**Foldable mini camera quadcopter: product brief**

**Who and why**
- A toy brand wants a camera drone that goes in a coat pocket and shows its picture live on a phone.
- Buyers are beginners aged 14 and up, who crash often.

**Volume and price**
- 200,000 a year.
- Factory cost at most US$11 with one battery, without remote control and packaging. The brand reopens the price every year, so leave room for cuts.

**Targets**
- Folded, battery in, it fits a pouch of 140 x 95 x 60 mm inside.
- Flying mass at most 120 g.
- Hovers at least 6 minutes in still air.
- Full-throttle lift at least 1.1 times its own weight with the battery at 3.7 V.
- Camera can be set anywhere from level to at least 60° down, and stays where it is set.
- Unfolds without tools and stays open in flight.
- A fall of 1 m onto a wooden floor breaks nothing but blades.

**Use and service**
- The user swaps the battery without tools and changes a blade with one household tool, leaving the drive alone.
- 0 to 40 °C, indoors or in still air outdoors; household dust, no rain.

**Must fit**
- Battery: 3.7 V nominal, charged outside the craft through micro-USB at 5 V.
- Our existing blade guard, at each rotor housing: two pins of 1.6 mm, 5 mm long, 19 mm apart across the rotor axis, entering from above, and a tongue 4 mm wide at the outer end.

**Standards**
- Battery: IEC 62133-2 and UN 38.3. Radio: EN 300 328, 2.4 GHz.

**Our shop and suppliers**
- We assemble, solder, print and pack in house. Regular suppliers cover circuit boards, springs, turned and stamped metal, die casting, plastic moulding and toolmaking, powder metal, wire harnesses, rubber, foam, magnets, motors and cells.

The designer's answer:

Axes: x from nose to tail, y across, z up from the floor.

**1. Large, slow rotors**

I budget 96 g of flying mass, but size the lift for 104 g, since wire, glue and solder always add. Each rotor then carries 26 g in hover.

Ideal hover power rises as the rotor shrinks. At half the diameter it doubles, and a hover current of about 3.5 A becomes 7 A. A 500 mAh cell then lasts 0.5 / 7 x 60 = 4.3 minutes, which misses the 6. I choose rotors 112 mm across. The cell gives 0.5 / 3.5 x 60 = 8.6 minutes on paper.

**2. Folding the arms on two levels**

Fixed arms can't enter the pouch. Arms laid end to end along a flank need about 160 mm of length. Side by side, another 11 mm arm on each flank brings the width to about 105 mm. Both lose.

So the arms lie one above the other:
- The front pair hinges high at the shoulders, 61.6 mm from hinge to rotor, and opens 124° forward.
- The rear pair hinges low at the tail, 65.5 mm, and opens 120° rearward.
- The folded rear hubs end at z = 24.9, 0.7 mm under the tray at 25.6.
- The front pair opens first and folds last.

Open, the rotors stand 129 mm apart in front and 122 mm behind, so the rear discs clear each other by about 10 mm. The front blades pass over the nose. The rear blades pass under the tray's level, so the body's tail corners are recessed there, which leaves 3 mm.

**3. A brushed motor lying in each arm**

A rotor takes an estimated 2.2 mN·m in hover and 2.8 at full throttle. A 7 x 20 mm coreless motor gives 1.0 mN·m at 1.5 A, too little for direct drive. Through 4:1 at 85% it gives 3.4 mN·m, at about 28,000 rpm for 7,000 at the rotor.

Brushless motors would need three-phase drivers. A brushed one needs a single transistor and a diode, and the price aim settles it.

An upright motor makes the pod at least 21 mm tall where 14.7 is enough. The rear pods fold under the tray, so everything above them would rise by about 6 mm, to 56 mm in all, and little of the pouch's 60 would be left. So the motor lies along the arm, and a 9-tooth nylon pinion turns a 36-tooth acetal crown gear at a right angle. The pinion is 3.0 mm long over teeth 0.8 mm wide, so its position along the shaft needs little care.

The 1.5 mm shaft is hardened stainless steel in two oiled bronze bushes. The gear's hub lies between them with 0.15 mm of float: the upper bush takes the lift, the lower one weight and knocks. Backlash is 0.06 mm at rest and about 0.16 in flight.

**4. Hinges that click and carry wires**

Each root turns on a post below and a hollow 5.0 mm journal above. The journal's 3.2 mm bore passes the motor's plug, whose 2.8 x 1.2 mm section is 3.05 across its corners.

A springy tongue, 5 mm wide and 2 thick, carries a bump 0.75 mm high, 12 mm from its root. With 0.2 mm of play it bends 0.55 mm between clicks, a strain of 3 x 2 x 0.55 / (2 x 12²) = 1.1%, which ABS takes for a moment. I estimate at least 35 mN·m to fold an open arm. A stalled motor gives 2.4 x 4 x 0.85 = 8.

A lift of 0.35 N, a tenth above the estimate, at 61.6 mm, over 8.6 mm between the front bearings, loads each with 2.5 N. Crashes load them far more, so the front sockets are screwed to posts before and behind each hinge.

**5. Blades that give way**

Rigid blades would stick out of the pouch and break in a crash. Two polypropylene blades swing on posts, and spin flings them out with about 8 N each (0.55 g x 28 mm x (733 rad/s)²). One screw from above frees the cap and both blades, with the hub still on its shaft.

**6. Standing and looking**

- The belly and rear pods sit low. The front pods need legs, about 26 mm from pivot to floor. These stop 14° past upright, so a landing presses them home, and they fold flat.
- The camera sits in a 14 mm ball on two trunnions. Rubber rings hold its tilt, from 1° up to 69° down. A tilt motor would cost money and mass that the brief doesn't ask for.

**7. Battery and wiring**

- The cased cell slides in from the tail. A latch 15 mm long lifts clear with 3 N on its tab.
- A protection board in the case opens at 11 A, against an estimated 5.2 A at full throttle. The plug is rated 12 A.
- An opening in the case alone charges nothing, so the same board carries a micro-USB socket and a linear charger that reads the thermistor. Set to 0.25 A, it takes a little over 2 hours for 500 mAh, and sheds (5 - 3.7) x 0.25 = 0.33 W, or 0.5 W into an empty cell at 3.0 V.
- The flight board lies above the battery, the WiFi board under the lower shell, away from the motor currents.
- Two 0.6 mm leads per motor run through arm and journal to a 2.5 A plug; firmware holds each motor to 2 A. The camera's ribbon has a loop for the tilt.

**Making it**

- *Housings, arms, hubs, legs:* injection-moulded ABS, walls mostly 1.0 to 1.2 mm. The body's side openings are notches from a rim, so the tools stay simple. Slides are kept to the blade recesses, the upper shell's hooks, the legs' eyes and the pin holes of their forks.
- *Blades:* moulded polypropylene. *Tail lens:* moulded polycarbonate.
- *Gears:* moulded, with teeth and bore in one mould half, so they run true.
- *Shafts:* drawn wire, necked, knurled, hardened and ground. *Bushes:* pressed and sintered.
- *Pads:* die-cut foam. *Boards:* etched and reflowed.
- *Bought:* motors, cell, camera module, connectors, switch, barometer, charger, thermistor, lamps, O-rings, leg pins and 33 thread-forming screws.

**Assembly and service**

1. On the bench, press the crown gear on the shaft, slip on the pod cap with its bush, and press on the hub.
2. Fit the motor, and in front the leg, to the cover, screw it to the arm, lower the spindle in and cement the cap, with the notches in its rim over the guard's sockets. Rear arms get their blades now.
3. Screw the chin with its camera to the lower shell; add grille and front arms; screw on nose cover and flight board.
4. From below, fit WiFi board, tail lamp, rear arms and belly.
5. Plug in motors and nose lamps from above, close the upper shell, add the front blades, slide in the battery.

For service, two screws free an arm's cover with its motor while the arm stays on. Unplugging the motor means lifting the upper shell.

**Check against the brief**

| Target | Verdict |
|---|---|
| Pouch 140 x 95 x 60 mm | Met: about 121 x 83 x 50, blades swung back along the arms |
| 120 g | 96 g by budget, 104 g allowed for; to be weighed |
| Hover 6 min | 8.6 by estimate, with the cell run flat; 6 take 3.5 x 6 / 60 = 0.35 Ah, 70% of it. To be tested |
| Lift 1.1 times weight at 3.7 V | 4 x 32 / 104 = 1.23 by estimate; to be tested |
| Camera to 60° down | Met: 69°. Ring friction to be tested |
| Unfolds by hand, stays open | Layout met; click torque to be tested |
| 1 m fall | To be tested |
| Battery and blade changes | Met: no tool; one small cross-head screwdriver, as for spectacles |
| 0 to 40 °C, dust | To be tested; pods cover the gears but aren't sealed |
| 3.7 V, micro-USB | Met: the case holds a micro-USB socket and a charger that fills the 3.7 V cell from 5 V. Its warmth in the closed case is to be tested |
| Blade guard | Met: sockets 19 mm apart, 5.6 mm deep and at least 1.67 mm wide take its pins, and a notch 4.2 mm wide its tongue. A plain rim on the pod cap would overhang each pin's way in by about 0.35 mm, so the rim is notched above both sockets and clears the pins by 0.3 mm. The hub is turned in line with the arm to let them in |
| Standards | To be tested |
| US$11 at 200,000 a year | Not costed yet: parts, tools and assembly time must be added up before release. Brushed motors, hand tilt and simple tools serve it |

Weak spots, of which I accept the first two and the others stay open:
- The lift margin suits still air only.
- The pod cap is cemented to keep the rotor's axis true, so a worn crown gear means a new arm.
- An open arm keeps its tongue bent by 0.25 mm, so it should be stored folded. How much click is left after weeks open has to be measured; if too little, the open dimple must be deeper.
- Under lift the rear blades rise to within an estimated 2 mm of the tray's edge. A full-throttle run must confirm it; if they come closer, the tray's rear corners must be cut back.

design.py (build123d, millimetres) builds the pieces and their assembly, and ends with product, the parts list, where each made piece names the folder of its shop programs. Its other words: bodies: what moves as one, the first standing still; joins: how the copies of a body hold; joints: a tree, each at 0 in the pose drawn; stops: copies that meet at the end of a range; couples: gears, screws, belts and cables; followers: pushed along until they touch; cables: drawn only; order: each copy with the way it comes from, and how far; show: about six seconds of the product at work; limbs: a latch, tab or flap that bends as part of its piece; yearly: how many are made in a year; spec: the ratings, loads, sizes and flows of such a product; drives: what moves each axis; tools: tool points with their payload; balances: it walks, flies, swims or balances; tolerances: datums, sizes and fits that matter, by piece. Part 1 of 3:

FILE: design.py
"""Folding mini camera quadcopter, drawn folded. x runs from nose to tail, -y is its left side."""

from collections import namedtuple
from functools import cache
from math import acos, cos, degrees, hypot, pi, radians, sin, tan

from build123d import *


CUT, KEEP = Mode.SUBTRACT, Mode.INTERSECT
UP = (Align.CENTER, Align.CENTER, Align.MIN)
SIDES = (-1, 1)  # left, right
ALONG_X, ALONG_Y = Plane.YZ, Plane.XZ  # sketch planes of (y, z) and of (x, z)

# Mouldings and screws
WALL, STOUT, RIB, DRAFT = 1.0, 1.2, 1.0, 1.0  # the stout wall is that of arms, legs, back and belly
SCREW_D, SCREW_HEAD_D, SCREW_HEAD_H = 1.4, 2.7, 1.15
PILOT_D, CLEAR_D, SEAT_D, BOSS_D = 1.1, 1.6, 3.1, 3.2
SHORT_SCREW, LONG_SCREW = 4, 5
PILOT_DEPTH = 5.0

# Levels of the body
SPLIT_Z, TRAY_Z, LEDGE_Z, TUB_Z = 36.4, 25.6, 27.6, 16.9
REAR_LEDGE_Z, LEDGE_T = 8.7, 2.0
SHELF_Z = TRAY_Z + WALL
NOSE_X, LIP_X, SHOULDER_X, WING_X, SEAM_X, HUMP_X, TAIL_X = 2.6, 6.4, 16.9, 51.5, 36.5, 103, 119.5
SHOULDER_Y, WAIST_Y, TUB_Y, TAIL_Y = 24, 16.1, 11.6, 12.6
TUB_X, LIP_Z, SILL_Z, BROW_Z, RAMP_X = 41.5, 27.6, 29.3, 37.9, 23.8
SEAM_GAP = 0.2
KEY_X, KEY_H = (57.9, 59.1), 0.8  # a key on the lower shell's rim, in a notch of the upper shell

# Top of the body: x, crown height, y and z of the crease, slope of the facet outside it
CANOPY = [(0, 39.3, 14.7, 38.5, 0.08), (8, 41.0, 14.8, 40.3, 0.26), (17, 42.4, 15.0, 41.6, 0.41), (27, 43.5, 15.2, 42.5, 0.51),
          (37, 44.2, 15.2, 43.1, 0.58), (48, 44.7, 14.8, 43.5, 0.61), (60, 44.9, 14.2, 43.7, 0.74), (72, 44.7, 13.7, 43.5, 0.88),
          (84, 44.0, 13.0, 42.9, 0.9), (96, 42.7, 12.4, 41.7, 0.8), (109, 40.9, 12.0, 40.0, 0.6), (123, 38.5, 11.8, 37.8, 0.4)]
CREASE_BLEND, EDGE_R = 0.8, 0.4  # how far the crease's blend reaches to each side; the round of the nose's rim and the arms' eaves
SEAM = [(SEAM_X, 15.2), (56, 18.4)]  # between nose cover and upper shell
NOSE_HALF = [(NOSE_X, 14.8, 0.8), (SHOULDER_X, SHOULDER_Y, 1.2), (WING_X, SHOULDER_Y)]
WAIST_HALF = [(56.2, 17.6), (66, WAIST_Y, 20), (106, WAIST_Y, 10)]
TRAY_HALF = [(LIP_X, 15.8, 0.8), (SHOULDER_X, SHOULDER_Y, 1.2), (WING_X, SHOULDER_Y, 0.6), *WAIST_HALF, (TAIL_X, TAIL_Y, 1.5)]
TUB_HALF = [(TUB_X, TUB_Y, 4), (97, TUB_Y, 2), (102, WAIST_Y, 3), (106, WAIST_Y, 10), (TAIL_X, TAIL_Y, 1.5)]
RELIEF, RELIEF_Z = [(112, 14.4), (120, 9.9)], 18.5  # above that level the tub's rear corners are cut back, 3 mm clear of the spinning blades
NOSE_BULGE = 1.3
BUTTON_X, BUTTON_D = 47.5, 9.4
BUTTON_PLAY = 0.3  # the button rests on the switch, so far under the shell that no tolerance can keep the switch pressed
ARROWS_X, ARROW_L, ARROW_W = (62.4, 65.8, 69.2), 2.4, 2.4

# Screws of the body, each with its mirror image where y isn't 0
NOSE_SCREW, FRONT_SCREW, CHIN_SCREW = (26.5, 19.5), (39.2, 11), (29.5, 9.6)
HINGE_SCREWS, HINGE_POST_Z = [(43.6, 11.4), (52.3, 12.4)], 35.3  # they hold the nose cover's brackets, before and behind each front hinge
BOARD_SCREW, REAR_BOARD_SCREW, TAIL_SCREW, STOP_SCREW = (47, 7.8), (81.5, 13), (99.5, 0), (116.5, 6.3)
CHIN_SCREW_Z, BELLY_SCREW_Z, HINGE_SCREW_Z, STOP_SCREW_Z = SHELF_Z, TUB_Z - WALL, HINGE_POST_Z + STOUT, TUB_Z + WALL
HOOK_X, HOOK_Y, HOOK_BARB = (88.5, 94.5), (12.9, 14.3), 0.6  # the upper shell's rear snaps through the tray, where the folded rear arms would bar a driver

# Arms, in the arm's frame: the rotor's axis is z, the root lies toward +x, the hinge on the +y side
Arm = namedtuple("Arm", "hinge heel neck under step root_z root_top eaves rise ridge hump")
FRONT = Arm(hinge=(61.5, 3.7), heel=(-47.5, 9), neck=105, under=(-0.1, -3.2), step=(44.2, 47.6), root_z=1.2, root_top=9.8,
            eaves=(11.1, 9.9), rise=(1.2, 3.4), ridge=0.3, hump=(44.4, 47.2))
REAR = Arm(hinge=(65.3, 4.5), heel=(12, 6), neck=114, under=(0.8, 1.1), step=(53.5, 57.0), root_z=7.0, root_top=15.0,
           eaves=(11.5, 14.4), rise=(0.5, 0.3), ridge=1.8, hump=(55, 57.5))
FACET = ((38.4, 13.1), (44.4, 12.3))  # the triangular facet in which a front arm's ridge ends: x and z of its tip and its base
FRONT_ROTOR, FRONT_YAW, FRONT_OPEN = (107.5, 28, 26.6), 175, 124  # yaw: of the left arm
REAR_ROTOR, REAR_YAW, REAR_OPEN = (41.8, 25, 1.9), 7.5, 120
ARM_Y, ROOT_R = 5.5, 5.0
JOURNAL_D, JOURNAL_BORE, JOURNAL_H, POST_D, POST_H, PLAY = 5.0, 3.2, 2.0, 3.2, 2.2, 0.2  # a motor's plug passes the bore
# Detents. A tongue presses the open arm up against its bearing with 2 N, and with 5 N between the clicks: 35 to 55 mN m to fold, against 8 from a motor
BUMP_R, BUMP_D, BUMP_H, BUMP_RAMP, FRONT_BUMP, REAR_BUMP = 4.1, 2.2, 0.75, 35, 196, 134
BUMP_FOOT = 0.15  # the ramp begins so far above the tongue, within the root's end play
PRELOADS = (0, 0.25)  # how far a tongue stays bent in the folded and in the open dimple: it doesn't creep in storage
TONGUE_L, TONGUE_W, SLIT, LEAD_SLOT = 12, 5, 1.0, 1.8
SLOT_X, SLOT_END = 30.8, 56.8
VENT_D, VENT_EASE, VENT_X, VENT_Y = 1.8, 0.4, (12.2, 15.8, 19.4, 23.0), (-3.1, 0, 3.1)
POD_R, POD_H, POD_BORE, POD_WAIST_Z = 9.15, 12.1, 7.75, 6.6
SKIRT_X, SKIRT_R, SKIRT_H, NOTCH_W, NOTCH_Z = -11.4, 5.5, 6.8, 4.2, 1.6
LUG_Y, LUG_D, LUG_BORE = 9.6, 3.7, 1.9
CAP_TOP, CAP_R, CAP_SPIGOT_Z, SPOKES = 14.7, 8.0, 10.6, 6
COVER_Z, COVER_GAP, COVER_SLOTS_X = 1.1, 0.1, (13.2, 17.3, 21.4)
ARM_SCREWS = [((1, 5.8), COVER_Z), ((33.5, 0), COVER_Z + STOUT)]  # place, and level of the head's seat

# Drive of a rotor
MOTOR_D, MOTOR_L, MOTOR_X, MOTOR_Z, MOTOR_SHAFT_D, MOTOR_SHAFT_L = 7, 20, 8.3, 5.9, 1.0, 5
CRADLES_X, MOTOR_PLAY = (10.4, 25.6), 0.4  # the play is for the can's length
MODULE, PINION_TEETH, CROWN_TEETH, PRESSURE_ANGLE, SHIFT = 0.3, 9, 36, 20, 0.2
BACKLASH = 0.06  # half off each wheel, with the rotor at rest on its lower bush, where the mesh is closest; 0.16 in flight
PINION_L, PINION_X, PINION_TIP, PINION_ROOT = 3.0, 7.2, 1.68, 1.0
CROWN_R, CROWN_TIPS, CROWN_ROOT, CROWN_T = (5.3, 6.1), (1.15, 1.11), 1.78, 0.9  # tips and root: above the motor's axis
RATIO = CROWN_TEETH / PINION_TEETH
SHAFT_D, SHAFT_Z = 1.5, (2.6, 16.7)
COLLAR_D, COLLAR_Z = 1.6, (5.6, 8.8)  # knurled for the crown gear
NECK_D, NECK_Z = 1.3, 13.0  # knurled for the hub; the crests stay within the journal's size, and pass the upper bush
BUSH_D, BUSH_L, BUSH_Z = 4.0, 3.0, (2.3, 9.2)
END_FLOAT = 0.15  # of the crown gear's hub between the bushes, which take the thrust both ways
GRIP = 0.02  # interference of a seat on a knurl, drawn plain: its crests bite 0.1 to 0.2 more

# Propeller, heights above the pod's foot. The blades lie as they spin, 3 mm clear of the nose, and not drooping as at rest: their 0.1 of end play lets the tips hang 0.7 lower
HUB_Z, PLATE_Z, HUB_CAP_Z = 13.4, (17.2, 18.7), (21.15, 23.0)
PIVOT_Y, HUB_W, PIVOT_D, BLADE_ROOT_T = 5.7, 7.4, 3.0, 2.35
BLADE_Z = (PLATE_Z[1] + HUB_CAP_Z[0]) / 2
HUB_SCREW_Z, PEG_D, PEG_H = 21.75, 1.8, 0.8  # one screw from above holds the cap, so that blades are changed with the hub on its shaft
HUB_POST_Z = HUB_SCREW_Z - 0.9
# Blade sections: distance from the pivot, y and z of the trailing edge, of the leading edge, camber, thickness
BLADE = [(1, -2.9, -0.1, 2.9, 0.1, 0.2, 1.1), (4.5, -5.2, -0.9, 4.9, 0.5, 0.3, 1.1), (8, -7.4, -2.6, 6.1, 1.2, 0.5, 1.1), (11.5, -8.1, -3.2, 6.3, 1.3, 0.7, 1.1), (15, -7.9, -3.2, 6.2, 1.2, 0.7, 1.1),
         *((15 + 35 * f, -7.9 + 3.9 * f, -3.2 + 2.7 * f, 6.2 - 2.3 * f, 1.2 - 0.5 * f, 0.7 - 0.3 * f, 1.1 - 0.2 * f) for f in (k / 7 for k in range(1, 8)))]
BLADE_NOSE_R, BLADE_EDGE = 0.38, 0.35  # the round leading edge, and the land of the trailing edge
BLADE_THIN, BLADE_BEVEL = 0.76, 1.2  # the section stays thick enough to fill up to the trailing edge's bevel

# Legs
LEG_PIVOT, LEG_LEAN, LEG_W, LEG_T, KNUCKLE_R, LEG_PIN_D, LEG_PIN_L = (-3.8, -0.5), 14, 6.6, 4.0, 1.5, 1.2, 10
LEG_PAST = 14  # its stop lies so far past upright that a landing presses it home
LEG_EYE_D, FORK_BORE = LEG_PIN_D + 0.1, LEG_PIN_D - GRIP
LEG_RING = (LEG_PIN_D, 0.8)  # O-rings between leg and fork keep it where it is set
FORK_Y = LEG_W / 2 + 0.75 * LEG_RING[1]

# Grille and lamps
LAMP_Y, LAMP_Z, LAMP_X, LAMP_SEAT_X, LAMP_W, LAMP_TOP, LAMP_MOUTH = 20.3, 32.7, 7.9, 12.9, 6.2, 36.2, 5.2
GRILLE_TOP, SLAT_PITCH, SLAT_GAP, SLATS = 37.4, 1.4, 0.8, 5
SLAT_DEPTH = 0.8  # deeper slats would not fill
TAIL_LAMP_Z, LENS_X, LENS_W, LENS_H, LENS_TAB = 14.2, 117.65, 7, 5.2, 3

# Chin and camera
BARREL, BARREL_R, BARREL_Y, BARREL_EDGE, CHEEK_R, CHEEK_Y = (25.4, 20.3), 13.2, 13.6, 7.0, 8.1, 14.5
CHIN_FRONT = ((7.8, 27.6), (10.2, 20.3))
DIMPLE_ANGLES, DIMPLE_Y, DIMPLE_R, DIMPLE_DEPTH = (34, 56, 77), 10.6, 3.0, 0.35
CAMERA, CAMERA_TILT, BALL_R, BALL_Y, TRUNNION_D, TRUNNION_Y = (19.6, 16.8), 27, 7.0, 5.6, 2.5, 7.9
CAMERA_RING = (TRUNNION_D, 1.0)  # O-rings between ball and seats hold the tilt
SEAT_Y = BALL_Y + 0.8 * CAMERA_RING[1]
SEAT_BORE = TRUNNION_D + PLAY
DOME_X, DOME_R = 3.2, 4.9
WINDOW_X, WINDOW_Y = (11.3, 20.2), 5.9
LENS_D, LENS_NECK_D, LENS_BACK, LENS_FACE, SENSOR_W = 6.6, 4.6, 6.9, 8.2, 6.5
RIBBON_W = 5.4  # 17 ways at 0.3

# Battery
PACK_X, PACK_Y, PACK_Z, PACK_SPLIT = (55.5, 122.5), 11.15, (SHELF_Z, 37.5), 33.8
PACK_WAY, HEADROOM, LEAD_IN = PACK_Y + 0.2, 0.15, (1.8, 1.0)  # the lead-in is that of the pack's nose, above and below
BULKHEAD_X, TAB_SLOT_Z = 67.9, (32.6, 34.2)  # the wall between board and cell, and its slot for the cell's tabs
CELL, CELL_PAD, PAD_SQUEEZED = (44, 18, 7.5), (4, 15, 1), 0.7
CELL_X, CELL_Z = BULKHEAD_X + RIB + PAD_SQUEEZED, PACK_Z[1] - RIB - PAD_SQUEEZED - CELL[2]  # on two lands, clear of the latch, with 0.7 to swell each way
LATCH_X, LATCH_W, LATCH_T, BARB_H, LATCH_LIFT = 107.5, 9, (1.4, 1.1), 0.6, 1.5  # it thins from root to tip, and takes 3 N
THERMISTOR, THERMISTOR_PADS = (25, 3.6, 0.5), [(66.5, -8.5), (66.5, -6.9)]
SOCKET, PLUG_L, PIN_Y, PIN_D = (6, 6.4, 3.6), 4, 1.5, 1.5
EAR_X, EAR_Y, EAR_H = (-2.7, -1.5), 4.4, 4  # the plug's ears, from its face

# Boards: x from, x to, half width, height of the bare side
BOARD_T = 0.8
FLIGHT_BOARD = (43, 87, 14.5, 38.2)
WIFI_BOARD = (56, 92, 9, 13.1)  # it hangs under the lower shell, parts down: its y is the product's -y
PACK_BOARD = (56.6, 67.8, 10, 29.4)
SWITCH, SWITCH_H, SWITCH_TRAVEL = (4.2, 3.2, 1.4), 2.5, 0.15
BAROMETER, BAROMETER_SIZE = (78.6, 0), (2.5, 2, 0.95)
# Lead sockets, plugged from above (JST ACH): x, y and turn on their board; unturned, the leads leave toward -y
LEAD_PITCH, LEAD_SOCKET_Y, LEAD_SOCKET_H = 1.2, (-2.3, 2.0), 1.4
MOTOR_SOCKETS = [(x, side * y, turn) for x, y, turn in ((52.2, 11.4, -90), (83.9, 8.2, 90)) for side in SIDES]
LAMP_SOCKETS = [(52.4, side * 5.7, -90) for side in SIDES]
LINK_SOCKET, TAIL_LAMP_SOCKET, RIBBON_SOCKET = (88.8, -4.2, 90), (88.8, 3.4, 90), (58.8, 0)
BATTERY_PADS, AERIAL_PAD, LINK_PADS = [(53.2, side * PIN_Y) for side in SIDES], (68, -12.6), [(44.4 + 1.5 * k, 3.5) for k in range(4)]
WIFI_SCREWS, WIFI_RESTS, WIFI_AERIAL_PAD = [(59.5, 6.5), (83.2, 6.5)], [(59.5, -6.5), (89, -6.5)], (83.6, 1)
WIRE_D = 0.6  # AWG 28 with a thin wall: JST ACH contacts take leads of 0.5 to 0.63


# ---------------------------------------------------------------- shapes that many pieces use

def outline(corners, inset=0.0):
    """The closed line through corners (x, y) or (x, y, radius), moved inward by inset."""
    points = [Vector(c[0], c[1]) for c in corners]
    hand = 1 if sum(a.cross(b).Z for a, b in zip(points, points[1:] + points[:1])) > 0 else -1
    ends, arcs = [], []
    for k, corner in enumerate(corners):
        before, after = (points[k] - points[k - 1]).normalized(), (points[(k + 1) % len(points)] - points[k]).normalized()
        normals = [Vector(-way.Y, way.X) * hand for way in (before, after)]
        point = points[k] + (normals[0] + normals[1]) * (inset / (1 + normals[0].dot(normals[1])))
        convex = 1 if before.cross(after).Z * hand > 0 else -1
        radius = max(corner[2] - inset * convex, 0.2) if len(corner) > 2 else 0
        reach = radius * tan(radians(before.get_angle(after)) / 2)
        ends.append((point - before * reach, point + after * reach))
        arcs.append([Edge.make_tangent_arc(ends[-1][0], before, ends[-1][1])] if radius else [])
    return Wire([edge for k in range(len(ends)) for edge in (Edge.make_line(ends[k - 1][1], ends[k][0]), *arcs[k])])


def prism(corners, start, end, draft=0.0, inset=0.0, plane=Plane.XY):
    """The outline from height start to end over plane; with draft it narrows toward end."""
    first = plane.offset(start) * outline(corners, inset)
    if not draft:
        return Solid.extrude(Face(first), plane.z_dir * (end - start))
    last = plane.offset(end) * outline(corners, inset + abs(end - start) * tan(radians(draft)))
    return Solid.make_loft([first, last], ruled=True)


def profile(corners, y0, y1):
    """A side view (x, z), from y0 to y1."""
    return prism(corners, -y1, -y0, plane=ALONG_Y)


def rectangle(x0, x1, y0, y1, *radius):
    return [(x0, y0, *radius), (x1, y0, *radius), (x1, y1, *radius), (x0, y1, *radius)]


def block(x0, x1, y0, y1, start, end, draft=0.0):
    return prism(rectangle(x0, x1, y0, y1), start, end, draft)


def post(at, d, start, end, draft=0.0, plane=Plane.XY):
    """A round post or hole, d across at start; with draft it narrows toward end."""
    base = Plane(plane.from_local_coords((at[0], at[1], start)), plane.x_dir, plane.z_dir * (1 if end > start else -1))
    height = abs(end - start)
    if not draft:
        return Solid.make_cylinder(d / 2, height, base)
    return Solid.make_cone(d / 2, d / 2 - height * tan(radians(draft)), height, base)


def pilot(at, mouth, way, depth=PILOT_DEPTH):
    """The hole for a thread-forming screw, with its lead-in."""
    return [post(at, PILOT_D + 0.05, mouth, mouth + way * depth, 0.6), post(at, PILOT_D + 0.5, mouth, mouth + way * 0.3, 45)]


def both(half):
    """A plan that is symmetric about y = 0, from its +y half."""
    return [*half, *[(x, -y, *r) for x, y, *r in reversed(half) if y]]


def pair(at):
    return [(at[0], side * at[1]) for side in SIDES]


def sided(corners, side):
    return [(x, side * y, *r) for x, y, *r in corners]


def polar(centre, radius, angle):
    return centre[0] + radius * cos(radians(angle)), centre[1] + radius * sin(radians(angle))


def corner_round(centre, radius, start, end):
    """The corner whose rounding is the arc about centre between two angles."""
    return *polar(centre, radius / cos(radians(end - start) / 2), (start + end) / 2), radius


def turned(corners, axis=Axis.Z):
    """A solid of revolution from its half section (r, z)."""
    return Solid.revolve(Face(ALONG_Y * outline(corners)), 360, axis)


def mirrored(part):
    with BuildPart() as image:
        add(part)
        mirror(about=Plane.XZ, mode=Mode.REPLACE)
    return image.part


# ---------------------------------------------------------------- where the arms lie

def arm_frame(front, side):
    (x, y, z), yaw = (FRONT_ROTOR, FRONT_YAW) if front else (REAR_ROTOR, REAR_YAW)
    return Pos(x, side * y, z) * Rot(0, 0, -side * yaw)


def arm_hand(front, side):
    """1 where the arm is as modelled, -1 where it is the mirror image."""
    return side if front else -side


def on_arm(front, side, x, y, z=0.0):
    return tuple((arm_frame(front, side) * Pos(x, y * arm_hand(front, side), z)).position)


def hinge(front, side):
    return on_arm(front, side, *(FRONT if front else REAR).hinge)[:2]


def bump(front, side):
    return polar(hinge(front, side), BUMP_R, -side * (FRONT_BUMP if front else REAR_BUMP))


def tongue(front, side):
    """x of the detent tongue's root and free end, and y of its middle. The bump stands at its outer edge."""
    (x, y), way = bump(front, side), 1 if front else -1
    return x - way * TONGUE_L, x + way * BUMP_D / 2, y - side * (TONGUE_W - BUMP_D) / 2


def detent(front, side, top):
    """Adds to a ledge the hinge's lower post and the tongue with its bump."""
    root, end, y = tongue(front, side)
    past = end + SLIT * (1 if end > root else -1)
    inner, outer, low = TONGUE_W / 2, TONGUE_W / 2 + SLIT, top - LEDGE_T
    slit = [(root, y - outer), (past, y - outer), (past, y + outer), (root, y + outer), (root, y + inner), (end, y + inner), (end, y - inner), (root, y - inner)]
    add(prism(slit, low - 1, top + 0.05), mode=CUT)
    if front:  # its tip is thinned, to clear the folded rear hub below it
        add(profile([((root + end) / 2, low), (end, low + 0.45), (end, low)], y - inner, y + inner), mode=CUT)
    else:
        add(post(hinge(front, side), POST_D + 2 * SLIT, low - 1, top + 0.05) & block(end, root, y - outer, y + outer, low - 1, top + 0.05), mode=CUT)
    add(post(bump(front, side), BUMP_D - 0.02, top, top + BUMP_FOOT))
    add(post(bump(front, side), BUMP_D - 0.02, top + BUMP_FOOT, top + BUMP_H, 90 - BUMP_RAMP))
    add(post(hinge(front, side), POST_D, low, top + POST_H - 0.4))
    add(post(hinge(front, side), POST_D, top + POST_H - 0.4, top + POST_H, 45))


# ---------------------------------------------------------------- body

@cache
def canopy(depth=0.0):
    """All that lies under the body's top surface, or under the surface depth below it."""
    sections = []
    for x, crown, y, z, slope in CANOPY:
        y, z = y - depth * (hypot(1, slope) - 1) / slope, z - depth
        top = Edge.make_three_point_arc((x, -y, z), (x, 0, crown - depth), (x, y, z))
        top = top.trim(CREASE_BLEND / top.length, 1 - CREASE_BLEND / top.length)
        facet = [(y + reach, z - slope * reach) for reach in (CREASE_BLEND / hypot(1, slope), 27 - y)]
        rim = [(x, side * across, level) for side in (1, -1) for across, level in [*facet, (27, 20)][::side]]
        lines = [Edge.make_line(a, b) for a, b in zip(rim, rim[1:])]
        blends = [Edge.make_spline([a @ 1, b @ 0], [a % 1, b % 0]) for a, b in ((top, lines[0]), (lines[-1], top))]
        sections.append(Wire([top, blends[0], *lines, blends[1]]))
    return Solid.make_loft(sections)


def crown_z(x):
    low, high = next((a, b) for a, b in zip(CANOPY, CANOPY[1:]) if a[0] <= x <= b[0])
    return low[1] + (high[1] - low[1]) * (x - low[0]) / (high[0] - low[0])


def under_nose(lift=0.0):
    """All that lies below the nose's ramp and the tray."""
    return profile([(0, LIP_Z + LIP_X * (LIP_Z - TRAY_Z) / (RAMP_X - LIP_X) + lift), (RAMP_X, TRAY_Z + lift), (130, TRAY_Z + lift), (130, 0), (0, 0)], -30, 30)


def under_brow(lift=0.0):
    """All that lies below the nose cover's rim."""
    return profile([(-20, BROW_Z + lift), (NOSE_X, BROW_Z + lift), (SHOULDER_X, SPLIT_Z + lift), (140, SPLIT_Z + lift), (140, 10), (-20, 10)], -50, 50)


NOSE_PLAN = both([(NOSE_X - NOSE_BULGE - 0.6, 0, 45), *NOSE_HALF, *reversed(SEAM)])
NOSE_ROOM = both([(NOSE_X - NOSE_BULGE - 0.6, 0, 45), *NOSE_HALF, (59.2, 14.4)])
UPPER_PLAN = both([(SEAM[0][0] + SEAM_GAP, SEAM[0][1] - SEAM_GAP), (SEAM[1][0] + SEAM_GAP, SEAM[1][1] - SEAM_GAP), *WAIST_HALF[1:], (TAIL_X, TAIL_Y)])
UPPER_ROOM = both([(30, 22), (SEAM[1][0], 22), (SEAM[1][0], SEAM[1][1] - SEAM_GAP), *WAIST_HALF[1:], (TAIL_X, TAIL_Y)])
TRAY_PLAN = both([(LIP_X - NOSE_BULGE - 0.6, 0, 50), *TRAY_HALF])
EAR_D, BRACKET_X, BRACKET_Z = BOSS_D + 0.1 + 2 * 0.9, (41.2, 53.8), FLIGHT_BOARD[3] - 0.3


def y_on(line, x):
    """Where the line through two corners passes x."""
    (x0, y0, *_), (x1, y1, *_) = line[:2]
    return y0 + (y1 - y0) * (x - x0) / (x1 - x0)


def hinge_bracket(side):
    """The plan of the plate that ties a front hinge's socket to its two screws"""
    (front, rear), (x0, x1) = HINGE_SCREWS, BRACKET_X
    return sided([(x0, y_on(SEAM, x0) + 0.6), (x0 + 0.4, front[1]), front, rear, (x1, rear[1]), (x1, y_on(SEAM, x1) + 0.6)], side)


@cache
def make_nose_cover():
    with BuildPart() as cover:
        add(prism(NOSE_PLAN, SPLIT_Z, 46, DRAFT))
        add(canopy(), mode=KEEP)
        flanks = [face for face in cover.faces() if abs(face.normal_at().Z) < 0.1 and face.center().X < SEAM_X]
        fillet([edge for face in flanks for edge in face.edges() if edge.bounding_box().min.Z > SPLIT_Z + 0.1], EDGE_R)
        add(prism(NOSE_ROOM, SPLIT_Z - 1, 46, DRAFT, WALL) & canopy(WALL), mode=CUT)
        add(under_brow(), mode=CUT)
        roofed = prism(NOSE_PLAN, SPLIT_Z, 46, DRAFT) & canopy(WALL / 2)
        for side in SIDES:  # sockets of the front arms' journals, open to the inside for the leads
            socket = hinge(True, side)
            add(post(socket, JOURNAL_D + PLAY + 2 * WALL, SPLIT_Z, 44, -DRAFT) & roofed)
            add(post(socket, JOURNAL_D + PLAY + 2 * WALL - 0.1, SPLIT_Z, SPLIT_Z + JOURNAL_H))
            web = [(x, y_on(SEAM, x) + out) for x, out in zip((*BRACKET_X, *BRACKET_X[::-1]), (-1, -1, STOUT, STOUT))]
            add(prism(sided(web, side), SPLIT_Z, 44, -0.6) & roofed)
            add(prism(hinge_bracket(side), SPLIT_Z, BRACKET_Z))
            for at in sided(HINGE_SCREWS, side):  # each ear sits over a post of the lower shell
                add(post(at, EAR_D, HINGE_POST_Z - 0.6, BRACKET_Z))
                add([post(at, BOSS_D + 0.1, HINGE_POST_Z - 0.6, HINGE_POST_Z), post(at, CLEAR_D, HINGE_POST_Z, HINGE_SCREW_Z), post(at, SEAT_D, HINGE_SCREW_Z, BRACKET_Z)], mode=CUT)
            add(post(socket, JOURNAL_D + PLAY, SPLIT_Z, 44, 0.6) & canopy(WALL + 0.05), mode=CUT)
            add(post(socket, JOURNAL_D + PLAY + 0.6, SPLIT_Z, SPLIT_Z + 0.4, 45), mode=CUT)
            y = SHOULDER_Y - WALL - 0.1  # lugs inside the lower shell's wall take the hinge's side load
            lug = [(y - 2, SPLIT_Z - 1.4), (y - 0.4, SPLIT_Z - 1.4), (y, SPLIT_Z - 0.8), (y, SPLIT_Z), (y + 0.5, SPLIT_Z), (y + 0.5, 44), (y - 2.1, 44)]
            add([prism([(side * y, z) for y, z in lug], x, x + STOUT, plane=ALONG_X) & canopy(WALL / 2) for x in (SHOULDER_X + 2, SLOT_X - 1.5)])
        for at in pair(NOSE_SCREW):
            add(post(at, BOSS_D, LEDGE_Z, 44, -0.6) & canopy(WALL / 2))
            add(pilot(at, LEDGE_Z, 1), mode=CUT)
    return cover.part


def pack_opening():
    return block(HUMP_X, 130, -PACK_WAY, PACK_WAY, SPLIT_Z - 1, 47, -0.6)


def key_notches():
    return [prism(sided(rectangle(KEY_X[0] - 0.15, KEY_X[1] + 0.15, 15.5, 19), side), SPLIT_Z, SPLIT_Z + KEY_H + 0.2) for side in SIDES]


HOOK_Z = TRAY_Z - 0.05  # the barb's catching face


@cache
def make_upper_shell():
    with BuildPart() as shell:
        add(prism(UPPER_PLAN, SPLIT_Z, 46, DRAFT))
        add(canopy(), mode=KEEP)
        add(prism(UPPER_ROOM, SPLIT_Z - 1, 46, DRAFT, STOUT) & canopy(STOUT), mode=CUT)
        add([pack_opening(), *key_notches()], mode=CUT)
        for at in pair(FRONT_SCREW):
            add(post(at, BOSS_D - 0.2, LEDGE_Z, 45, -0.6) & canopy(WALL / 2))
            add(pilot(at, LEDGE_Z, 1), mode=CUT)
        (inner, outer), tip, wall = HOOK_Y, HOOK_Z - 1.8, WAIST_Y - WALL - 0.1
        hook = [(inner + 0.15, tip), (outer - 0.3, tip), (outer + HOOK_BARB, HOOK_Z - 0.3), (outer + HOOK_BARB, HOOK_Z), (outer, HOOK_Z), (outer, SPLIT_Z),
                (wall + 0.5, SPLIT_Z), (wall + 0.5, 44), (inner - 0.1, 44)]
        lug = [(wall - 1.3, SPLIT_Z - 1.4), (wall - 0.4, SPLIT_Z - 1.4), (wall, SPLIT_Z - 0.8), (wall, SPLIT_Z), (wall + 0.5, SPLIT_Z), (wall + 0.5, 44), (wall - 1.4, 44)]
        roof = PACK_Z[1] + HEADROOM
        ramp = [(FLIGHT_BOARD[1] + 0.6, roof), (HUMP_X - 7, roof), (HUMP_X - 0.3, roof + 2.9), (HUMP_X - 0.3, 45), (FLIGHT_BOARD[1] + 0.5, 45)]
        for side in SIDES:  # hook, lug inside the lower shell's wall, and the rib that leads the battery in and keeps it down
            hooked = prism([(side * y, z) for y, z in hook], HOOK_X[0] - 1, HOOK_X[1] + 1, plane=ALONG_X) & block(*HOOK_X, -20, 20, tip, 45, -0.6)
            add(hooked & block(80, 100, -20, 20, 10, SPLIT_Z + 1))
            add(hooked & canopy(WALL / 2))
            add(prism([(side * y, z) for y, z in lug], HUMP_X + 0.5, HUMP_X + 0.5 + STOUT, plane=ALONG_X) & canopy(WALL / 2))
            add(profile(ramp, -6, 6) & prism(sided(rectangle(80, 110, 3.5, 3.5 + RIB), side), roof, 45, -0.6) & canopy(WALL / 2))
        add(post((BUTTON_X, 0), BUTTON_D + 2.8, BUTTON_FLANGE_Z + BUTTON_PLAY, 45) & canopy(WALL / 2))
        add(post((BUTTON_X, 0), BUTTON_D + 0.4, 40, 46), mode=CUT)
        for x in ARROWS_X:
            add(prism([(x, -ARROW_W / 2), (x + ARROW_L, 0), (x, ARROW_W / 2)], crown_z(x) - 0.25, 46), mode=CUT)
    return shell.part


BUTTON_TOP = 44.6
BUTTON_FLANGE_Z = BUTTON_TOP - 2.2
SWITCH_Z = FLIGHT_BOARD[3] + BOARD_T
PLUNGER_Z = SWITCH_Z + SWITCH_H


@cache
def make_button():
    """Its origin is the tip of the stem."""
    top, flange, r = BUTTON_TOP - PLUNGER_Z, BUTTON_FLANGE_Z - PLUNGER_Z, BUTTON_D / 2
    with BuildPart() as button:
        add(turned([(0, 0), (1.0, 0), (1.05, top - 1.1), (r - RIB, top - 1.1), (r - RIB + 0.05, flange - RIB), (r + 1.0, flange - RIB),
                    (r + 1.0, flange), (r, flange), (r, top, 0.3), (0, top)]))
        with BuildSketch(Plane.XY.offset(top)):  # moulded power symbol
            Circle(3.1)
            Circle(2.6, mode=CUT)
            with Locations((2.5, 0)):
                Rectangle(2.4, 2.2, mode=CUT)
            with Locations((1.8, 0)):
                Rectangle(3.2, 0.5)
        extrude(amount=-0.2, mode=CUT)
    return button.part


def shell_openings():
    """Notches in the lower shell's wall: for the grille, the front arms and the battery. An open arm lies flat on its notch's end."""
    inner, outer = (polar((SLOT_X, SHOULDER_Y - 0.15), reach, FRONT_OPEN - FRONT_YAW) for reach in (1.6, -4))
    slots = [prism(sided([(inner[0], 13), (SLOT_END, 13), (SLOT_END, outer[1]), outer, inner], side), LEDGE_Z, 40, -0.6) for side in SIDES]
    return [block(0, SHOULDER_X, -27, 27, SILL_Z, 40, -0.6), *slots, block(112, 122, -PACK_WAY, PACK_WAY, SHELF_Z, 40, -0.6)]


def tub(inset, floor):
    return prism(both(TUB_HALF), SPLIT_Z, floor, DRAFT, inset + 0.01)


def blade_relief(side):
    """The plan of the recess in a rear corner of the tub."""
    (x0, y0), (x1, y1) = RELIEF
    return sided([(x0, y0), (x1, y1), (x1, WAIST_Y), (x0, WAIST_Y)], side)


def shell_room(wall):
    corners = [prism(blade_relief(side), SHELF_Z + 1, TUB_Z, -DRAFT, -wall) for side in SIDES]
    return [prism(TRAY_PLAN, SPLIT_Z, TRAY_Z, DRAFT, wall) - under_nose(wall), tub(wall, TUB_Z + wall).cut(*corners)]


RIBBON_SLOTS = ((31.5, 34.5), (45, 48))
LINK_SLOT = (93.4, 95.8, 1.4, 7.2)  # it passes the link's plug
PLUG_Z = PACK_BOARD[3] + BOARD_T
PLUG_X = PACK_X[0] - 0.2


def flipped(places):
    """Places on the WiFi board, in the product's x and y."""
    return sided(places, -1)


@cache
def make_lower_shell():
    floor, foot = TUB_Z + WALL, TUB_Z + WALL - 0.3
    web_z = HINGE_POST_Z - 0.8
    with BuildPart() as shell:
        add(prism(TRAY_PLAN, SPLIT_Z, TRAY_Z, DRAFT))
        add(under_nose(), mode=CUT)
        add(tub(0, TUB_Z))
        add(shell_room(WALL), mode=CUT)
        for side in SIDES:  # ledges under the front arms
            add(prism(sided([(NOSE_SCREW[0], 12.5), (55.5, 12.5), (55.5, 17.4), (WING_X - 0.5, SHOULDER_Y - 0.6), (NOSE_SCREW[0], SHOULDER_Y - 0.6)], side), SHELF_Z - 0.5, LEDGE_Z))
        add(shell_openings(), mode=CUT)
        for side in SIDES:
            detent(True, side, LEDGE_Z)
            root, _, middle = tongue(True, 1)  # an angle of ribs that holds the tongue's root level
            y = middle - TONGUE_W / 2 - SLIT
            add(prism(sided([(root - 0.1, y), (root - 0.1, SHOULDER_Y - 0.6), (root - 1.5, SHOULDER_Y - 0.6), (root - 1.5, y + 1.2), (SHOULDER_X + 0.3, y + 1.2), (SHOULDER_X + 0.3, y)], side),
                      SHELF_Z - 0.3, LEDGE_Z + 2.8, 0.6))
            key = [(x, y_on(WAIST_HALF, x) - inset) for x, inset in zip((*KEY_X, *KEY_X[::-1]), (0.05, 0.05, WALL, WALL))]
            add(prism(sided(key, side), SPLIT_Z, SPLIT_Z + KEY_H))
            # ribs before and behind the grille's tab
            add(prism(sided(rectangle(SHOULDER_X - 2.4, SHOULDER_X - STOUT - 0.1, 17, 21.2), side), SHELF_Z + 0.5, SILL_Z))
            add(prism(sided(rectangle(SHOULDER_X, SHOULDER_X + WALL, 17, 23.2), side), SHELF_Z, SILL_Z + 1.2, 0.6))
            # finger that keeps a camera trunnion in its seat
            add(prism(sided(rectangle(CAMERA[0] - 1.1, CAMERA[0] + 1.1, SEAT_Y + 0.05, SEAT_Y + 1.3), side), CAMERA[1] + SEAT_BORE / 2, SHELF_Z, -0.6))
            # posts of the nose cover's bracket, webbed to each other and to the flight board's boss
            (x0, y0), (x1, y1) = HINGE_SCREWS
            add(prism(sided([(x0, y0 - 0.5), (x1, y1 - 1.1), (x1, y1), (x0, y0 + 0.6)], side), web_z, SHELF_Z - 0.3, -0.6))
            add(prism(sided(rectangle(BOARD_SCREW[0] - 0.5, BOARD_SCREW[0] + 0.5, EAR_Y + 0.3, TUB_Y - 0.6), side), web_z - 0.1, foot, -0.6))
            add(prism(sided(rectangle(BOARD_SCREW[0] - 0.45, BOARD_SCREW[0] + 0.45, TUB_Y - 1, y0 + 0.4), side), web_z - 0.2, SHELF_Z - 0.3, -0.6))
            for at in sided(HINGE_SCREWS, side):
                add(post(at, BOSS_D, HINGE_POST_Z, SHELF_Z - 0.3, -DRAFT))
                add(pilot(at, HINGE_POST_Z, -1), mode=CUT)
            # bracket of the battery plug: its slot holds the plug's ear both ways, and its face stops the pack
            add(prism(sided(rectangle(PLUG_X - PLUG_L + 0.1, PACK_X[0] - 0.02, SOCKET[1] / 2 + 0.2, EAR_Y + 1.1), side), web_z - 0.4, foot, -0.6))
            add(prism(sided(rectangle(BOARD_SCREW[0], PLUG_X - PLUG_L + 0.5, EAR_Y + 0.4, EAR_Y + 1.3), side), web_z - 0.3, foot, -0.6))
            # side rails of the battery with their lead-ins, and the rails under it where the tub widens
            add(prism(sided([(57, PACK_WAY), (96, PACK_WAY), (100.2, 13.1), (99.8, 14), (95.8, PACK_WAY + RIB), (57, PACK_WAY + RIB)], side), SHELF_Z + 2.5, SHELF_Z - 0.3, -0.6))
            add(prism(sided([(110.5, PACK_WAY + 0.1), (111.7, PACK_WAY + 0.1), (115, 13), (110.5, 14.2)], side), SHELF_Z + 2.5, foot, -0.6))
            add(prism(sided(rectangle(96.4, TAIL_X - 0.8, 8.1, 8.1 + RIB), side), SHELF_Z, foot, -0.6))
            for x in (60, 78):  # rests of the battery
                add(prism(sided(rectangle(x + 0.1, x + 1.1, PACK_Y - 2, TUB_Y - 0.7), side), SHELF_Z, foot, -0.6))
            # rest and rear boss of the flight board, and the hole for the upper shell's hook
            add(prism(sided(rectangle(60, 61.2, PACK_WAY + 0.05, WAIST_Y - 1.2), side), SHELF_Z - 0.3, FLIGHT_BOARD[3], 0.6))
            add(prism(sided(rectangle(60.1, 61.1, 14, WAIST_Y + 0.3), side), SHELF_Z - 0.3, SPLIT_Z - 0.2, 0.6))
            x, y = REAR_BOARD_SCREW
            add(post((x, side * y), BOSS_D - 0.2, FLIGHT_BOARD[3], SHELF_Z - 0.3, -0.6))
            add(prism(sided(rectangle(x - 1.1, x + 1.1, y, WAIST_Y - 0.6), side), SPLIT_Z - 0.2, SHELF_Z - 0.3, -0.6))
            add(pilot((x, side * y), FLIGHT_BOARD[3], -1), mode=CUT)
            add(prism(sided(rectangle(HOOK_X[0] - 0.2, HOOK_X[1] + 0.2, HOOK_Y[0] - 0.5, HOOK_Y[1] + 0.1), side), TRAY_Z, SHELF_Z), mode=CUT)
            journal = hinge(False, side)  # bearing of the rear arm
            add(post(journal, JOURNAL_D + 2 * RIB, floor, TUB_Z + JOURNAL_H))
            add(post(journal, JOURNAL_D + PLAY, TUB_Z, TUB_Z + JOURNAL_H), mode=CUT)
            add(post(journal, JOURNAL_D + PLAY + 0.6, TUB_Z, TUB_Z + 0.3, 45), mode=CUT)
        add([prism(blade_relief(side), RELIEF_Z, TRAY_Z) for side in SIDES], mode=CUT)
        add(block(PLUG_X + EAR_X[0] - 0.05, PLUG_X + EAR_X[1] + 0.05, -EAR_Y - 0.1, EAR_Y + 0.1, PLUG_Z - 0.2, web_z, -DRAFT), mode=CUT)
        for at in (*pair(NOSE_SCREW), *pair(FRONT_SCREW)):
            add(post(at, SEAT_D + 2 * RIB - 0.2, SHELF_Z - 0.5, LEDGE_Z))
            add([post(at, SEAT_D, TRAY_Z, SHELF_Z), post(at, CLEAR_D, TRAY_Z, LEDGE_Z)], mode=CUT)
        add([post(at, CLEAR_D, TRAY_Z, SHELF_Z) for at in pair(CHIN_SCREW)] + [post(at, CLEAR_D, TUB_Z, floor) for at in pair(STOP_SCREW)], mode=CUT)
        for at in pair(BOARD_SCREW):
            add(post(at, BOSS_D, FLIGHT_BOARD[3], foot, -0.8))
            add([*pilot(at, FLIGHT_BOARD[3], -1), *pilot(at, TUB_Z, 1)], mode=CUT)
        add(post(TAIL_SCREW, BOSS_D, TUB_Z + PILOT_DEPTH + RIB, foot, -DRAFT))
        x, y = hinge(False, 1)  # ribs that tie the rear arms' bearings to each other and to the tail screw
        add(block(x - STOUT / 2, x + STOUT / 2, JOURNAL_D / 2 + 0.4 - y, y - JOURNAL_D / 2 - 0.4, foot, TUB_Z + JOURNAL_H + 2, 0.8))
        add(block(TAIL_SCREW[0], x, -STOUT / 2, STOUT / 2, foot, TUB_Z + JOURNAL_H + 2, 0.8))
        add(pilot(TAIL_SCREW, TUB_Z, 1), mode=CUT)
        add([post(at, d, WIFI_BOARD[3], TUB_Z + 0.3, -DRAFT) for places, d in ((WIFI_SCREWS, BOSS_D), (WIFI_RESTS, 1.6)) for at in flipped(places)])  # above the WiFi board
        add([hole for at in flipped(WIFI_SCREWS) for hole in pilot(at, WIFI_BOARD[3], 1, TUB_Z - WIFI_BOARD[3])], mode=CUT)
        for (x0, x1), z in zip(RIBBON_SLOTS, (TRAY_Z, TUB_Z)):  # ways of the ribbon and the link, and the seat of the tail lens
            add(prism(rectangle(x0, x1, -RIBBON_W / 2 - 0.6, RIBBON_W / 2 + 0.6, 1), z, z + WALL), mode=CUT)
        add([prism(rectangle(*LINK_SLOT, 0.5), TUB_Z, floor), block(LENS_X - RIB - 0.05, LENS_X + 0.05, -LENS_TAB / 2 - 0.05, LENS_TAB / 2 + 0.05, TUB_Z, floor)], mode=CUT)
    return shell.part


BELLY_STEP_X, BELLY_DRAFT, BELLY_EDGE = 96, 2.5, 2.5
BELLY_Y = TUB_Y - 0.35
BELLY_PLAN = both([(TUB_X + 0.35, BELLY_Y, 3.7), (TAIL_X - 0.35, BELLY_Y, 1.5)])
INLETS_Y, OUTLETS_X, GRID_W, INLET_H = (-3.9, -1.3, 1.3, 3.9), range(66, 84, 3), 1.3, 7
REAR_SLOT_X = (98.1, 117.5)


def belly_form(inset):
    """The belly's outside, or the surface inset below it."""
    ledge = REAR_LEDGE_Z - LEDGE_T + inset * LEDGE_T / STOUT
    side = [(30, -1), (BELLY_STEP_X - 0.5 - inset, -1), (BELLY_STEP_X + 4 - inset, ledge), (125, ledge), (125, 20), (30, 20)]
    narrow = inset + (TUB_Z - BELLY_EDGE) * tan(radians(BELLY_DRAFT))
    edge = BELLY_EDGE + inset / 3
    levels = [(TUB_Z, inset), (edge, narrow), (inset, narrow + (edge - inset) * 0.7)]
    return Solid.make_loft([Pos(0, 0, z) * outline(BELLY_PLAN, by) for z, by in levels], ruled=True) & profile(side, -15, 15)


def belly_inlets():
    return [block(TUB_X, TUB_X + 3.6, y - GRID_W / 2, y + GRID_W / 2, -1, INLET_H, DRAFT) for y in INLETS_Y]


def belly_openings():
    arms = [prism(sided(rectangle(*REAR_SLOT_X, 6, 20), side), REAR_LEDGE_Z, 20, -0.6) for side in SIDES]
    return [*arms, block(112, 123, -LENS_W / 2, LENS_W / 2, TUB_Z - LENS_H, 20, -0.6)]


def stop_pillar(side):
    """The plan of the pillar on which an open rear arm lies flat. It is screwed to the lower shell, and roots the detent's tongue"""
    along, root = 180 - REAR_YAW - REAR_OPEN, tongue(False, 1)[0]
    touch = polar(hinge(False, 1), REAR.hinge[1] + ARM_Y - REAR.root_z * tan(radians(DRAFT)), along - 90)
    face, inner, rear = (touch, polar(touch, 1, along)), LENS_W / 2 + 1.25, TAIL_X - 1.2
    return sided([(root + 0.05, inner), (rear, inner), (rear, BELLY_Y - 0.8), (117.2, y_on(face, 117.2)), (root + 0.05, y_on(face, root + 0.05))], side)

@cache
def make_belly():
    with BuildPart() as belly:
        add(belly_form(0))
        add(belly_form(STOUT), mode=CUT)
        for side in SIDES:  # ledges under the rear arms
            x, y = hinge(False, 1)
            x0, x1 = REAR_SLOT_X
            ledge = [(x0, y - 4), (x1, y - 4), (x1, y - 0.2), (x1 - 1.5, y + 1.8), (x, y + 6, ROOT_R), (x0, y + 0.8)]
            add(prism(sided(ledge, side), REAR_LEDGE_Z - LEDGE_T - 0.9, REAR_LEDGE_Z))
            root, end, middle = tongue(False, side)
            add(block(end, root, middle - TONGUE_W / 2, middle + TONGUE_W / 2, 0, REAR_LEDGE_Z - LEDGE_T), mode=CUT)
        add([*belly_openings(), *belly_inlets()], mode=CUT)
        add([block(x, x + GRID_W, -5, 5, 0, STOUT) for x in OUTLETS_X], mode=CUT)
        for side, at in zip(SIDES, pair(STOP_SCREW)):
            detent(False, side, REAR_LEDGE_Z)
            add(prism(stop_pillar(side), REAR_LEDGE_Z - 0.3, TUB_Z, 0.6))
            add(pilot(at, TUB_Z, -1), mode=CUT)
        for x, y in pair(BOARD_SCREW):  # ribs that tie the front screw wells to the wall
            add(block(TUB_X, x, y - 0.7, y + 0.7, TUB_Z, 0, -0.6) & belly_form(STOUT / 2))
        for at in (*pair(BOARD_SCREW), TAIL_SCREW):
            add(post(at, SEAT_D + 2 * STOUT, TUB_Z, 0, -0.6) & belly_form(0))
            add([post(at, SEAT_D, BELLY_SCREW_Z, -1, -0.6), post(at, CLEAR_D, TUB_Z, BELLY_SCREW_Z)], mode=CUT)
    return belly.part


def grille_face(x, y, back, z):
    """The plan of the grille at height z: an arc from corner to corner, and the flanks back to the lamps."""
    rim = [(x, y, z), (LAMP_X + 0.3, back, z), (LAMP_X + 2, back - 0.1, z), (LAMP_X + 2, 0.1 - back, z), (LAMP_X + 0.3, -back, z), (x, -y, z)]
    return Wire([Edge.make_three_point_arc(rim[-1], (x - NOSE_BULGE, 0, z), rim[0]), *(Edge.make_line(a, b) for a, b in zip(rim, rim[1:]))])


@cache
def grille_form(shift=0.0):
    return Pos(shift, 0, 0) * Solid.make_loft([grille_face(7.6, 16.5, 17.6, SILL_Z), grille_face(3.6, 16.3, 18.6, GRILLE_TOP)], ruled=True)


def lamp_housing(side, inward=0.0):
    inner, outer = side * (LAMP_Y - LAMP_W / 2 - inward), side * (LAMP_Y + LAMP_W / 2)
    return [(inner, SILL_Z), (outer, SILL_Z, 0.7), (outer, LAMP_TOP, 0.7), (inner, LAMP_TOP)]


@cache
def make_grille():
    with BuildPart() as grille:
        add(grille_form())
        add(prism([(-20, SILL_Z - 1), (20, SILL_Z - 1), (20, LAMP_TOP - 0.2), (16.3, LAMP_TOP + 0.2), (14, GRILLE_TOP), (-14, GRILLE_TOP),
                   (-16.3, LAMP_TOP + 0.2), (-20, LAMP_TOP - 0.2)], 12, 0, 0.6, plane=ALONG_X), mode=KEEP)
        add(grille_form(SLAT_DEPTH + 1.3) & block(0, 15, -14.6, 14.6, 20, 40), mode=CUT)
        for k in range(SLATS):
            z, y = SILL_Z + 0.6 + k * SLAT_PITCH, 15 if k < SLATS - 1 else 13.6
            add(block(0, 12, -y, y, z, z + SLAT_GAP).cut(grille_form(SLAT_DEPTH), block(9.5, 13, -20, 20, 20, 40)), mode=CUT)
        for side in SIDES:
            housing = lamp_housing(side)
            add(Solid.make_loft([ALONG_X.offset(SHOULDER_X - 0.05) * outline(housing), ALONG_X.offset(LAMP_X) * outline(lamp_housing(side, 0.3), 0.1)], ruled=True))
            add(prism(sided(rectangle(SHOULDER_X - STOUT - 0.05, SHOULDER_X - 0.05, 17.9, 20.2), side), SILL_Z - 1.2, SILL_Z + 0.5))  # tab
            add(prism(housing, SHOULDER_X, LAMP_SEAT_X, 0.6, STOUT - 0.05, ALONG_X), mode=CUT)
            lamp = (side * LAMP_Y, LAMP_Z)
            add([post(lamp, 3.05, LAMP_SEAT_X, LAMP_X, plane=ALONG_X), post(lamp, LAMP_MOUTH, LAMP_X, LAMP_X + 2.4, 25, ALONG_X)], mode=CUT)
    return grille.part


def barrel(inset):
    """The chin's barrel, carried up to the tray with draft."""
    x, z = BARREL
    r, y, edge = BARREL_R - inset, BARREL_Y - inset, BARREL_EDGE - inset
    half = Face(Pos(0, 0, z) * outline([(x, -y), (x + r, -y, edge), (x + r, y, edge), (x, y)]))
    return Solid.revolve(half, 180, Axis((x, 0, z), (0, 1, 0))) + prism(rectangle(x - r, x + r, -y, y, edge), z, 29, -DRAFT)


def cheeks(inset):
    """The front block of the chin and the two flat cheeks that run on from it."""
    (x, z), (top, foot) = BARREL, CHIN_FRONT
    with BuildPart() as form:
        add(prism([(top[0] - 0.5, 29), foot, (x + CHEEK_R, z), (x + CHEEK_R + 0.15, 29)], -20, 20, inset=inset, plane=ALONG_Y))
        add(post(BARREL, 2 * (CHEEK_R - inset) - 0.02, -20, 20, plane=ALONG_Y) & block(0, 40, -20, 20, 0, z + 1.5))
        add(block(0, 40, -CHEEK_Y + inset, CHEEK_Y - inset, 29, 5, DRAFT), mode=KEEP)
    return form.part


def camera_window():
    x0, x1 = WINDOW_X
    plan = lambda front: [(front, -WINDOW_Y, 2.5), (x1, -WINDOW_Y, 5.5), (x1, WINDOW_Y, 5.5), (front, WINDOW_Y, 2.5)]
    return [prism(plan(x0), BARREL[1], 5, -0.6), prism(rectangle(x0 + 1.1, x1, 0.1 - WINDOW_Y, WINDOW_Y - 0.1, 2.5), BARREL[1] - 1, BARREL[1] + 2)]


@cache
def make_chin():
    x, z = BARREL
    with BuildPart() as chin:
        add([barrel(0), cheeks(0)])
        add(under_nose(), mode=KEEP)
        add([barrel(WALL), cheeks(WALL)], mode=CUT)
        for side in SIDES:
            # seat of a trunnion
            add(prism(sided(rectangle(CAMERA[0] - 3, CAMERA[0] + 3, SEAT_Y, SEAT_Y + STOUT), side), CAMERA[1] + 2.6, 5, -0.6) & barrel(WALL / 2))
            lean = (DIMPLE_Y - BARREL_Y + BARREL_EDGE) / BARREL_EDGE
            reach = BARREL_EDGE + DIMPLE_R - DIMPLE_DEPTH
            for angle in DIMPLE_ANGLES:
                cx, cz = polar(BARREL, BARREL_R - BARREL_EDGE + reach * (1 - lean**2) ** 0.5, 180 + angle)
                add(Pos(cx, side * (BARREL_Y - BARREL_EDGE + reach * lean), cz) * Solid.make_sphere(DIMPLE_R), mode=CUT)
        add(post(CAMERA, SEAT_BORE, -8, 8, plane=ALONG_Y), mode=CUT)
        add(block(CAMERA[0] - SEAT_BORE / 2, CAMERA[0] + SEAT_BORE / 2, -8, 8, CAMERA[1], z), mode=CUT)
        add(camera_window(), mode=CUT)
        for at in pair(CHIN_SCREW):
            add(post(at, BOSS_D, TRAY_Z, 5, -0.6) & barrel(WALL / 2))
            add(pilot(at, TRAY_Z, -1), mode=CUT)
    return chin.part


def ribbon_notch():
    return block(4, 9, -1.2, 1.2, -1, RIBBON_W / 2 + 0.3)


@cache
def make_camera_half():
    """Half of the camera's ball: the lens looks along -x, the trunnion points up. Two alike make the ball."""
    with BuildPart() as half:
        Sphere(BALL_R, arc_size1=0, align=UP)
        add(Pos(-DOME_X, 0, 0) * Rot(0, 90, 0) * Solid.make_sphere(DOME_R))
        add(block(-9, 9, -9, 9, 0, BALL_Y), mode=KEEP)
        add(Solid.make_sphere(BALL_R - STOUT) & block(-9, 9, -9, 9, -1, BALL_Y - STOUT), mode=CUT)
        add([post((0, 0), TRUNNION_D, BALL_Y, TRUNNION_Y - 0.3), post((0, 0), TRUNNION_D, TRUNNION_Y - 0.3, TRUNNION_Y, 45)])
        inside = Solid.make_sphere(BALL_R - RIB / 2) & block(-9, 9, -9, 9, 0, BALL_Y - RIB / 2)
        for side in SIDES:  # ribs behind the sensor, with the ribbon's way between them
            add(prism(sided(rectangle(1.0, 1.0 + STOUT, 1.2, 4), side), SENSOR_W / 2 - 1.5, 6) & inside)
            add(post((2.7, side * 4.3), 3.2, 0, 6, -0.6) & inside)
        add(post((2.7, 4.3), 1.2, -1.2, 0))  # peg and hole that locate the other half
        add(post((2.7, -4.3), 1.3, 0, 1.5), mode=CUT)
        add(post((0, 0), LENS_NECK_D, -9, -4, plane=ALONG_X), mode=CUT)
        add(block(-9, -LENS_BACK, -5, 5, -1, 5), mode=CUT)
        add(ribbon_notch(), mode=CUT)
    return half.part


@cache
def make_tail_lens():
    """Its origin is the lamp's axis on the inside of the belly's rear wall"""
    low, high = TUB_Z - LENS_H - TAIL_LAMP_Z, TUB_Z - TAIL_LAMP_Z
    with BuildPart() as lens:
        add(prism(rectangle(-LENS_W / 2, LENS_W / 2, low, high), 0, 1.8, plane=ALONG_X))
        add(prism(rectangle(-LENS_W / 2 - 1, LENS_W / 2 + 1, low - 1, high), -1, 0, plane=ALONG_X))
        add(prism(rectangle(-LENS_TAB / 2, LENS_TAB / 2, high, high + WALL), -RIB, 0, plane=ALONG_X))
        add(post((0, 0), 5.1, -1, -3.8, plane=ALONG_X))
        add(post((0, 0), 3.1, -3.8, 0.5, 0.6, ALONG_X), mode=CUT)
    return lens.part


# ---------------------------------------------------------------- battery

PACK_PLAN = rectangle(*PACK_X, -PACK_Y, PACK_Y, 1.2)
PACK_PEGS = pair((PACK_X[1] - 3.6, 7.2))
USB_X, USB_W = 61.4, 8.0
USB_SOCKET = (7.5, 5, 2.5)
CHARGER, CHARGER_SIZE = (62, 7), (2, 2, 0.8)


def pack_ports():
    return [block(PACK_X[0] - 1, PACK_X[0] + 1.5, -SOCKET[1] / 2, SOCKET[1] / 2, PLUG_Z, 36, -0.6),
            block(USB_X - USB_W / 2, USB_X + USB_W / 2, -PACK_Y - 1, -PACK_Y + 1.5, PLUG_Z - 0.3, 36, -0.6)]


def latch_notch():
    return block(PACK_X[1] - 2, PACK_X[1] + 1, -LATCH_W / 2 - SLIT, LATCH_W / 2 + SLIT, PACK_Z[0] + RIB, 36, -0.6)


def pack_nose(top, inset):
    """What the lead-in takes off the top or the bottom of the pack's nose, or off the surface inset below it."""
    (length, depth), level, way = LEAD_IN, PACK_Z[top], -1 if top else 1
    shift = inset * hypot(length, depth) / length
    return profile([(PACK_X[0] - length, level + way * (2 * depth + shift)), (PACK_X[0] + 3 * length, level + way * (shift - 2 * depth)), (PACK_X[0] - length, level - way * 3)], -15, 15)


def pack_base_form(inset):
    return prism(PACK_PLAN, PACK_SPLIT, PACK_Z[0] + inset, 0.6, inset) - pack_nose(False, inset)


@cache
def make_battery_base():
    low, floor = PACK_Z[0], PACK_Z[0] + RIB
    catch, w, cell_end = TAIL_X - WALL - 0.3, LATCH_W / 2, CELL_X + CELL[0]
    with BuildPart() as base:
        add(pack_base_form(0))
        add(pack_base_form(RIB), mode=CUT)
        add(pack_ports(), mode=CUT)
        add(block(LATCH_X, PACK_X[1] + 1, -w - SLIT, w + SLIT, low - 1, floor), mode=CUT)
        add(latch_notch(), mode=CUT)
        add(profile([(LATCH_X - 4, low), (catch - 2.2, low), (catch - 0.4, low - BARB_H), (catch, low - BARB_H), (catch, low), (PACK_X[1] - 1.6, low),
                     (PACK_X[1] - 1.5, low - 1.6), (PACK_X[1], low - 1.6), (PACK_X[1], low + LATCH_T[1]), (cell_end + 1, low + LATCH_T[1]),
                     (LATCH_X, low + LATCH_T[0]), (LATCH_X - 2, low + LATCH_T[0]), (LATCH_X - 4, floor)], -w, w))  # latch and thumb tab
        add(block(BULKHEAD_X, BULKHEAD_X + RIB, 0.5 - PACK_Y, PACK_Y - 0.5, TAB_SLOT_Z[0], floor - 0.3, -0.6))
        for side in SIDES:
            for x in (PACK_BOARD[0] + 0.6, PACK_BOARD[1] - 0.8):  # seats of the board
                add(prism(sided(rectangle(x, x + STOUT, PACK_BOARD[2] - 0.9, PACK_Y - 0.5), side), floor - 0.3, PACK_BOARD[3]) - pack_nose(False, RIB / 2))
            # the cell's land, its side ribs and its rear stop
            add(prism(sided(rectangle(CELL_X + 1, cell_end + 0.5, w + SLIT + 0.2, CELL[1] / 2 - 1.5), side), floor - 0.3, CELL_Z))
            for x in (CELL_X + 0.5, cell_end - 6):
                add(prism(sided(rectangle(x, x + RIB, CELL[1] / 2 + 0.3, PACK_Y - 0.5), side), TAB_SLOT_Z[0], floor - 0.3, -0.6))
            add(prism(sided(rectangle(cell_end + 0.05, cell_end + 0.05 + RIB, w + SLIT + 0.15, PACK_Y - 0.5), side), PACK_SPLIT - 0.2, floor - 0.3, -0.6))
        for at in PACK_PEGS:
            add(post(at, BOSS_D - 0.2, PACK_SPLIT, floor - 0.3, -0.6))
            add(post(at, 1.5, PACK_SPLIT, PACK_SPLIT - 2.5), mode=CUT)
    return base.part


def pack_lid_form(inset):
    """Flat under the upper shell, then rising to carry on the body's top."""
    with BuildPart() as form:
        add(prism(PACK_PLAN, PACK_SPLIT, 46, 0.6, inset))
        add(canopy(inset), mode=KEEP)
        add([block(40, HUMP_X + SEAM_GAP + inset, -15, 15, PACK_Z[1] - inset, 47, -0.6), pack_nose(True, inset)], mode=CUT)
    return form.part
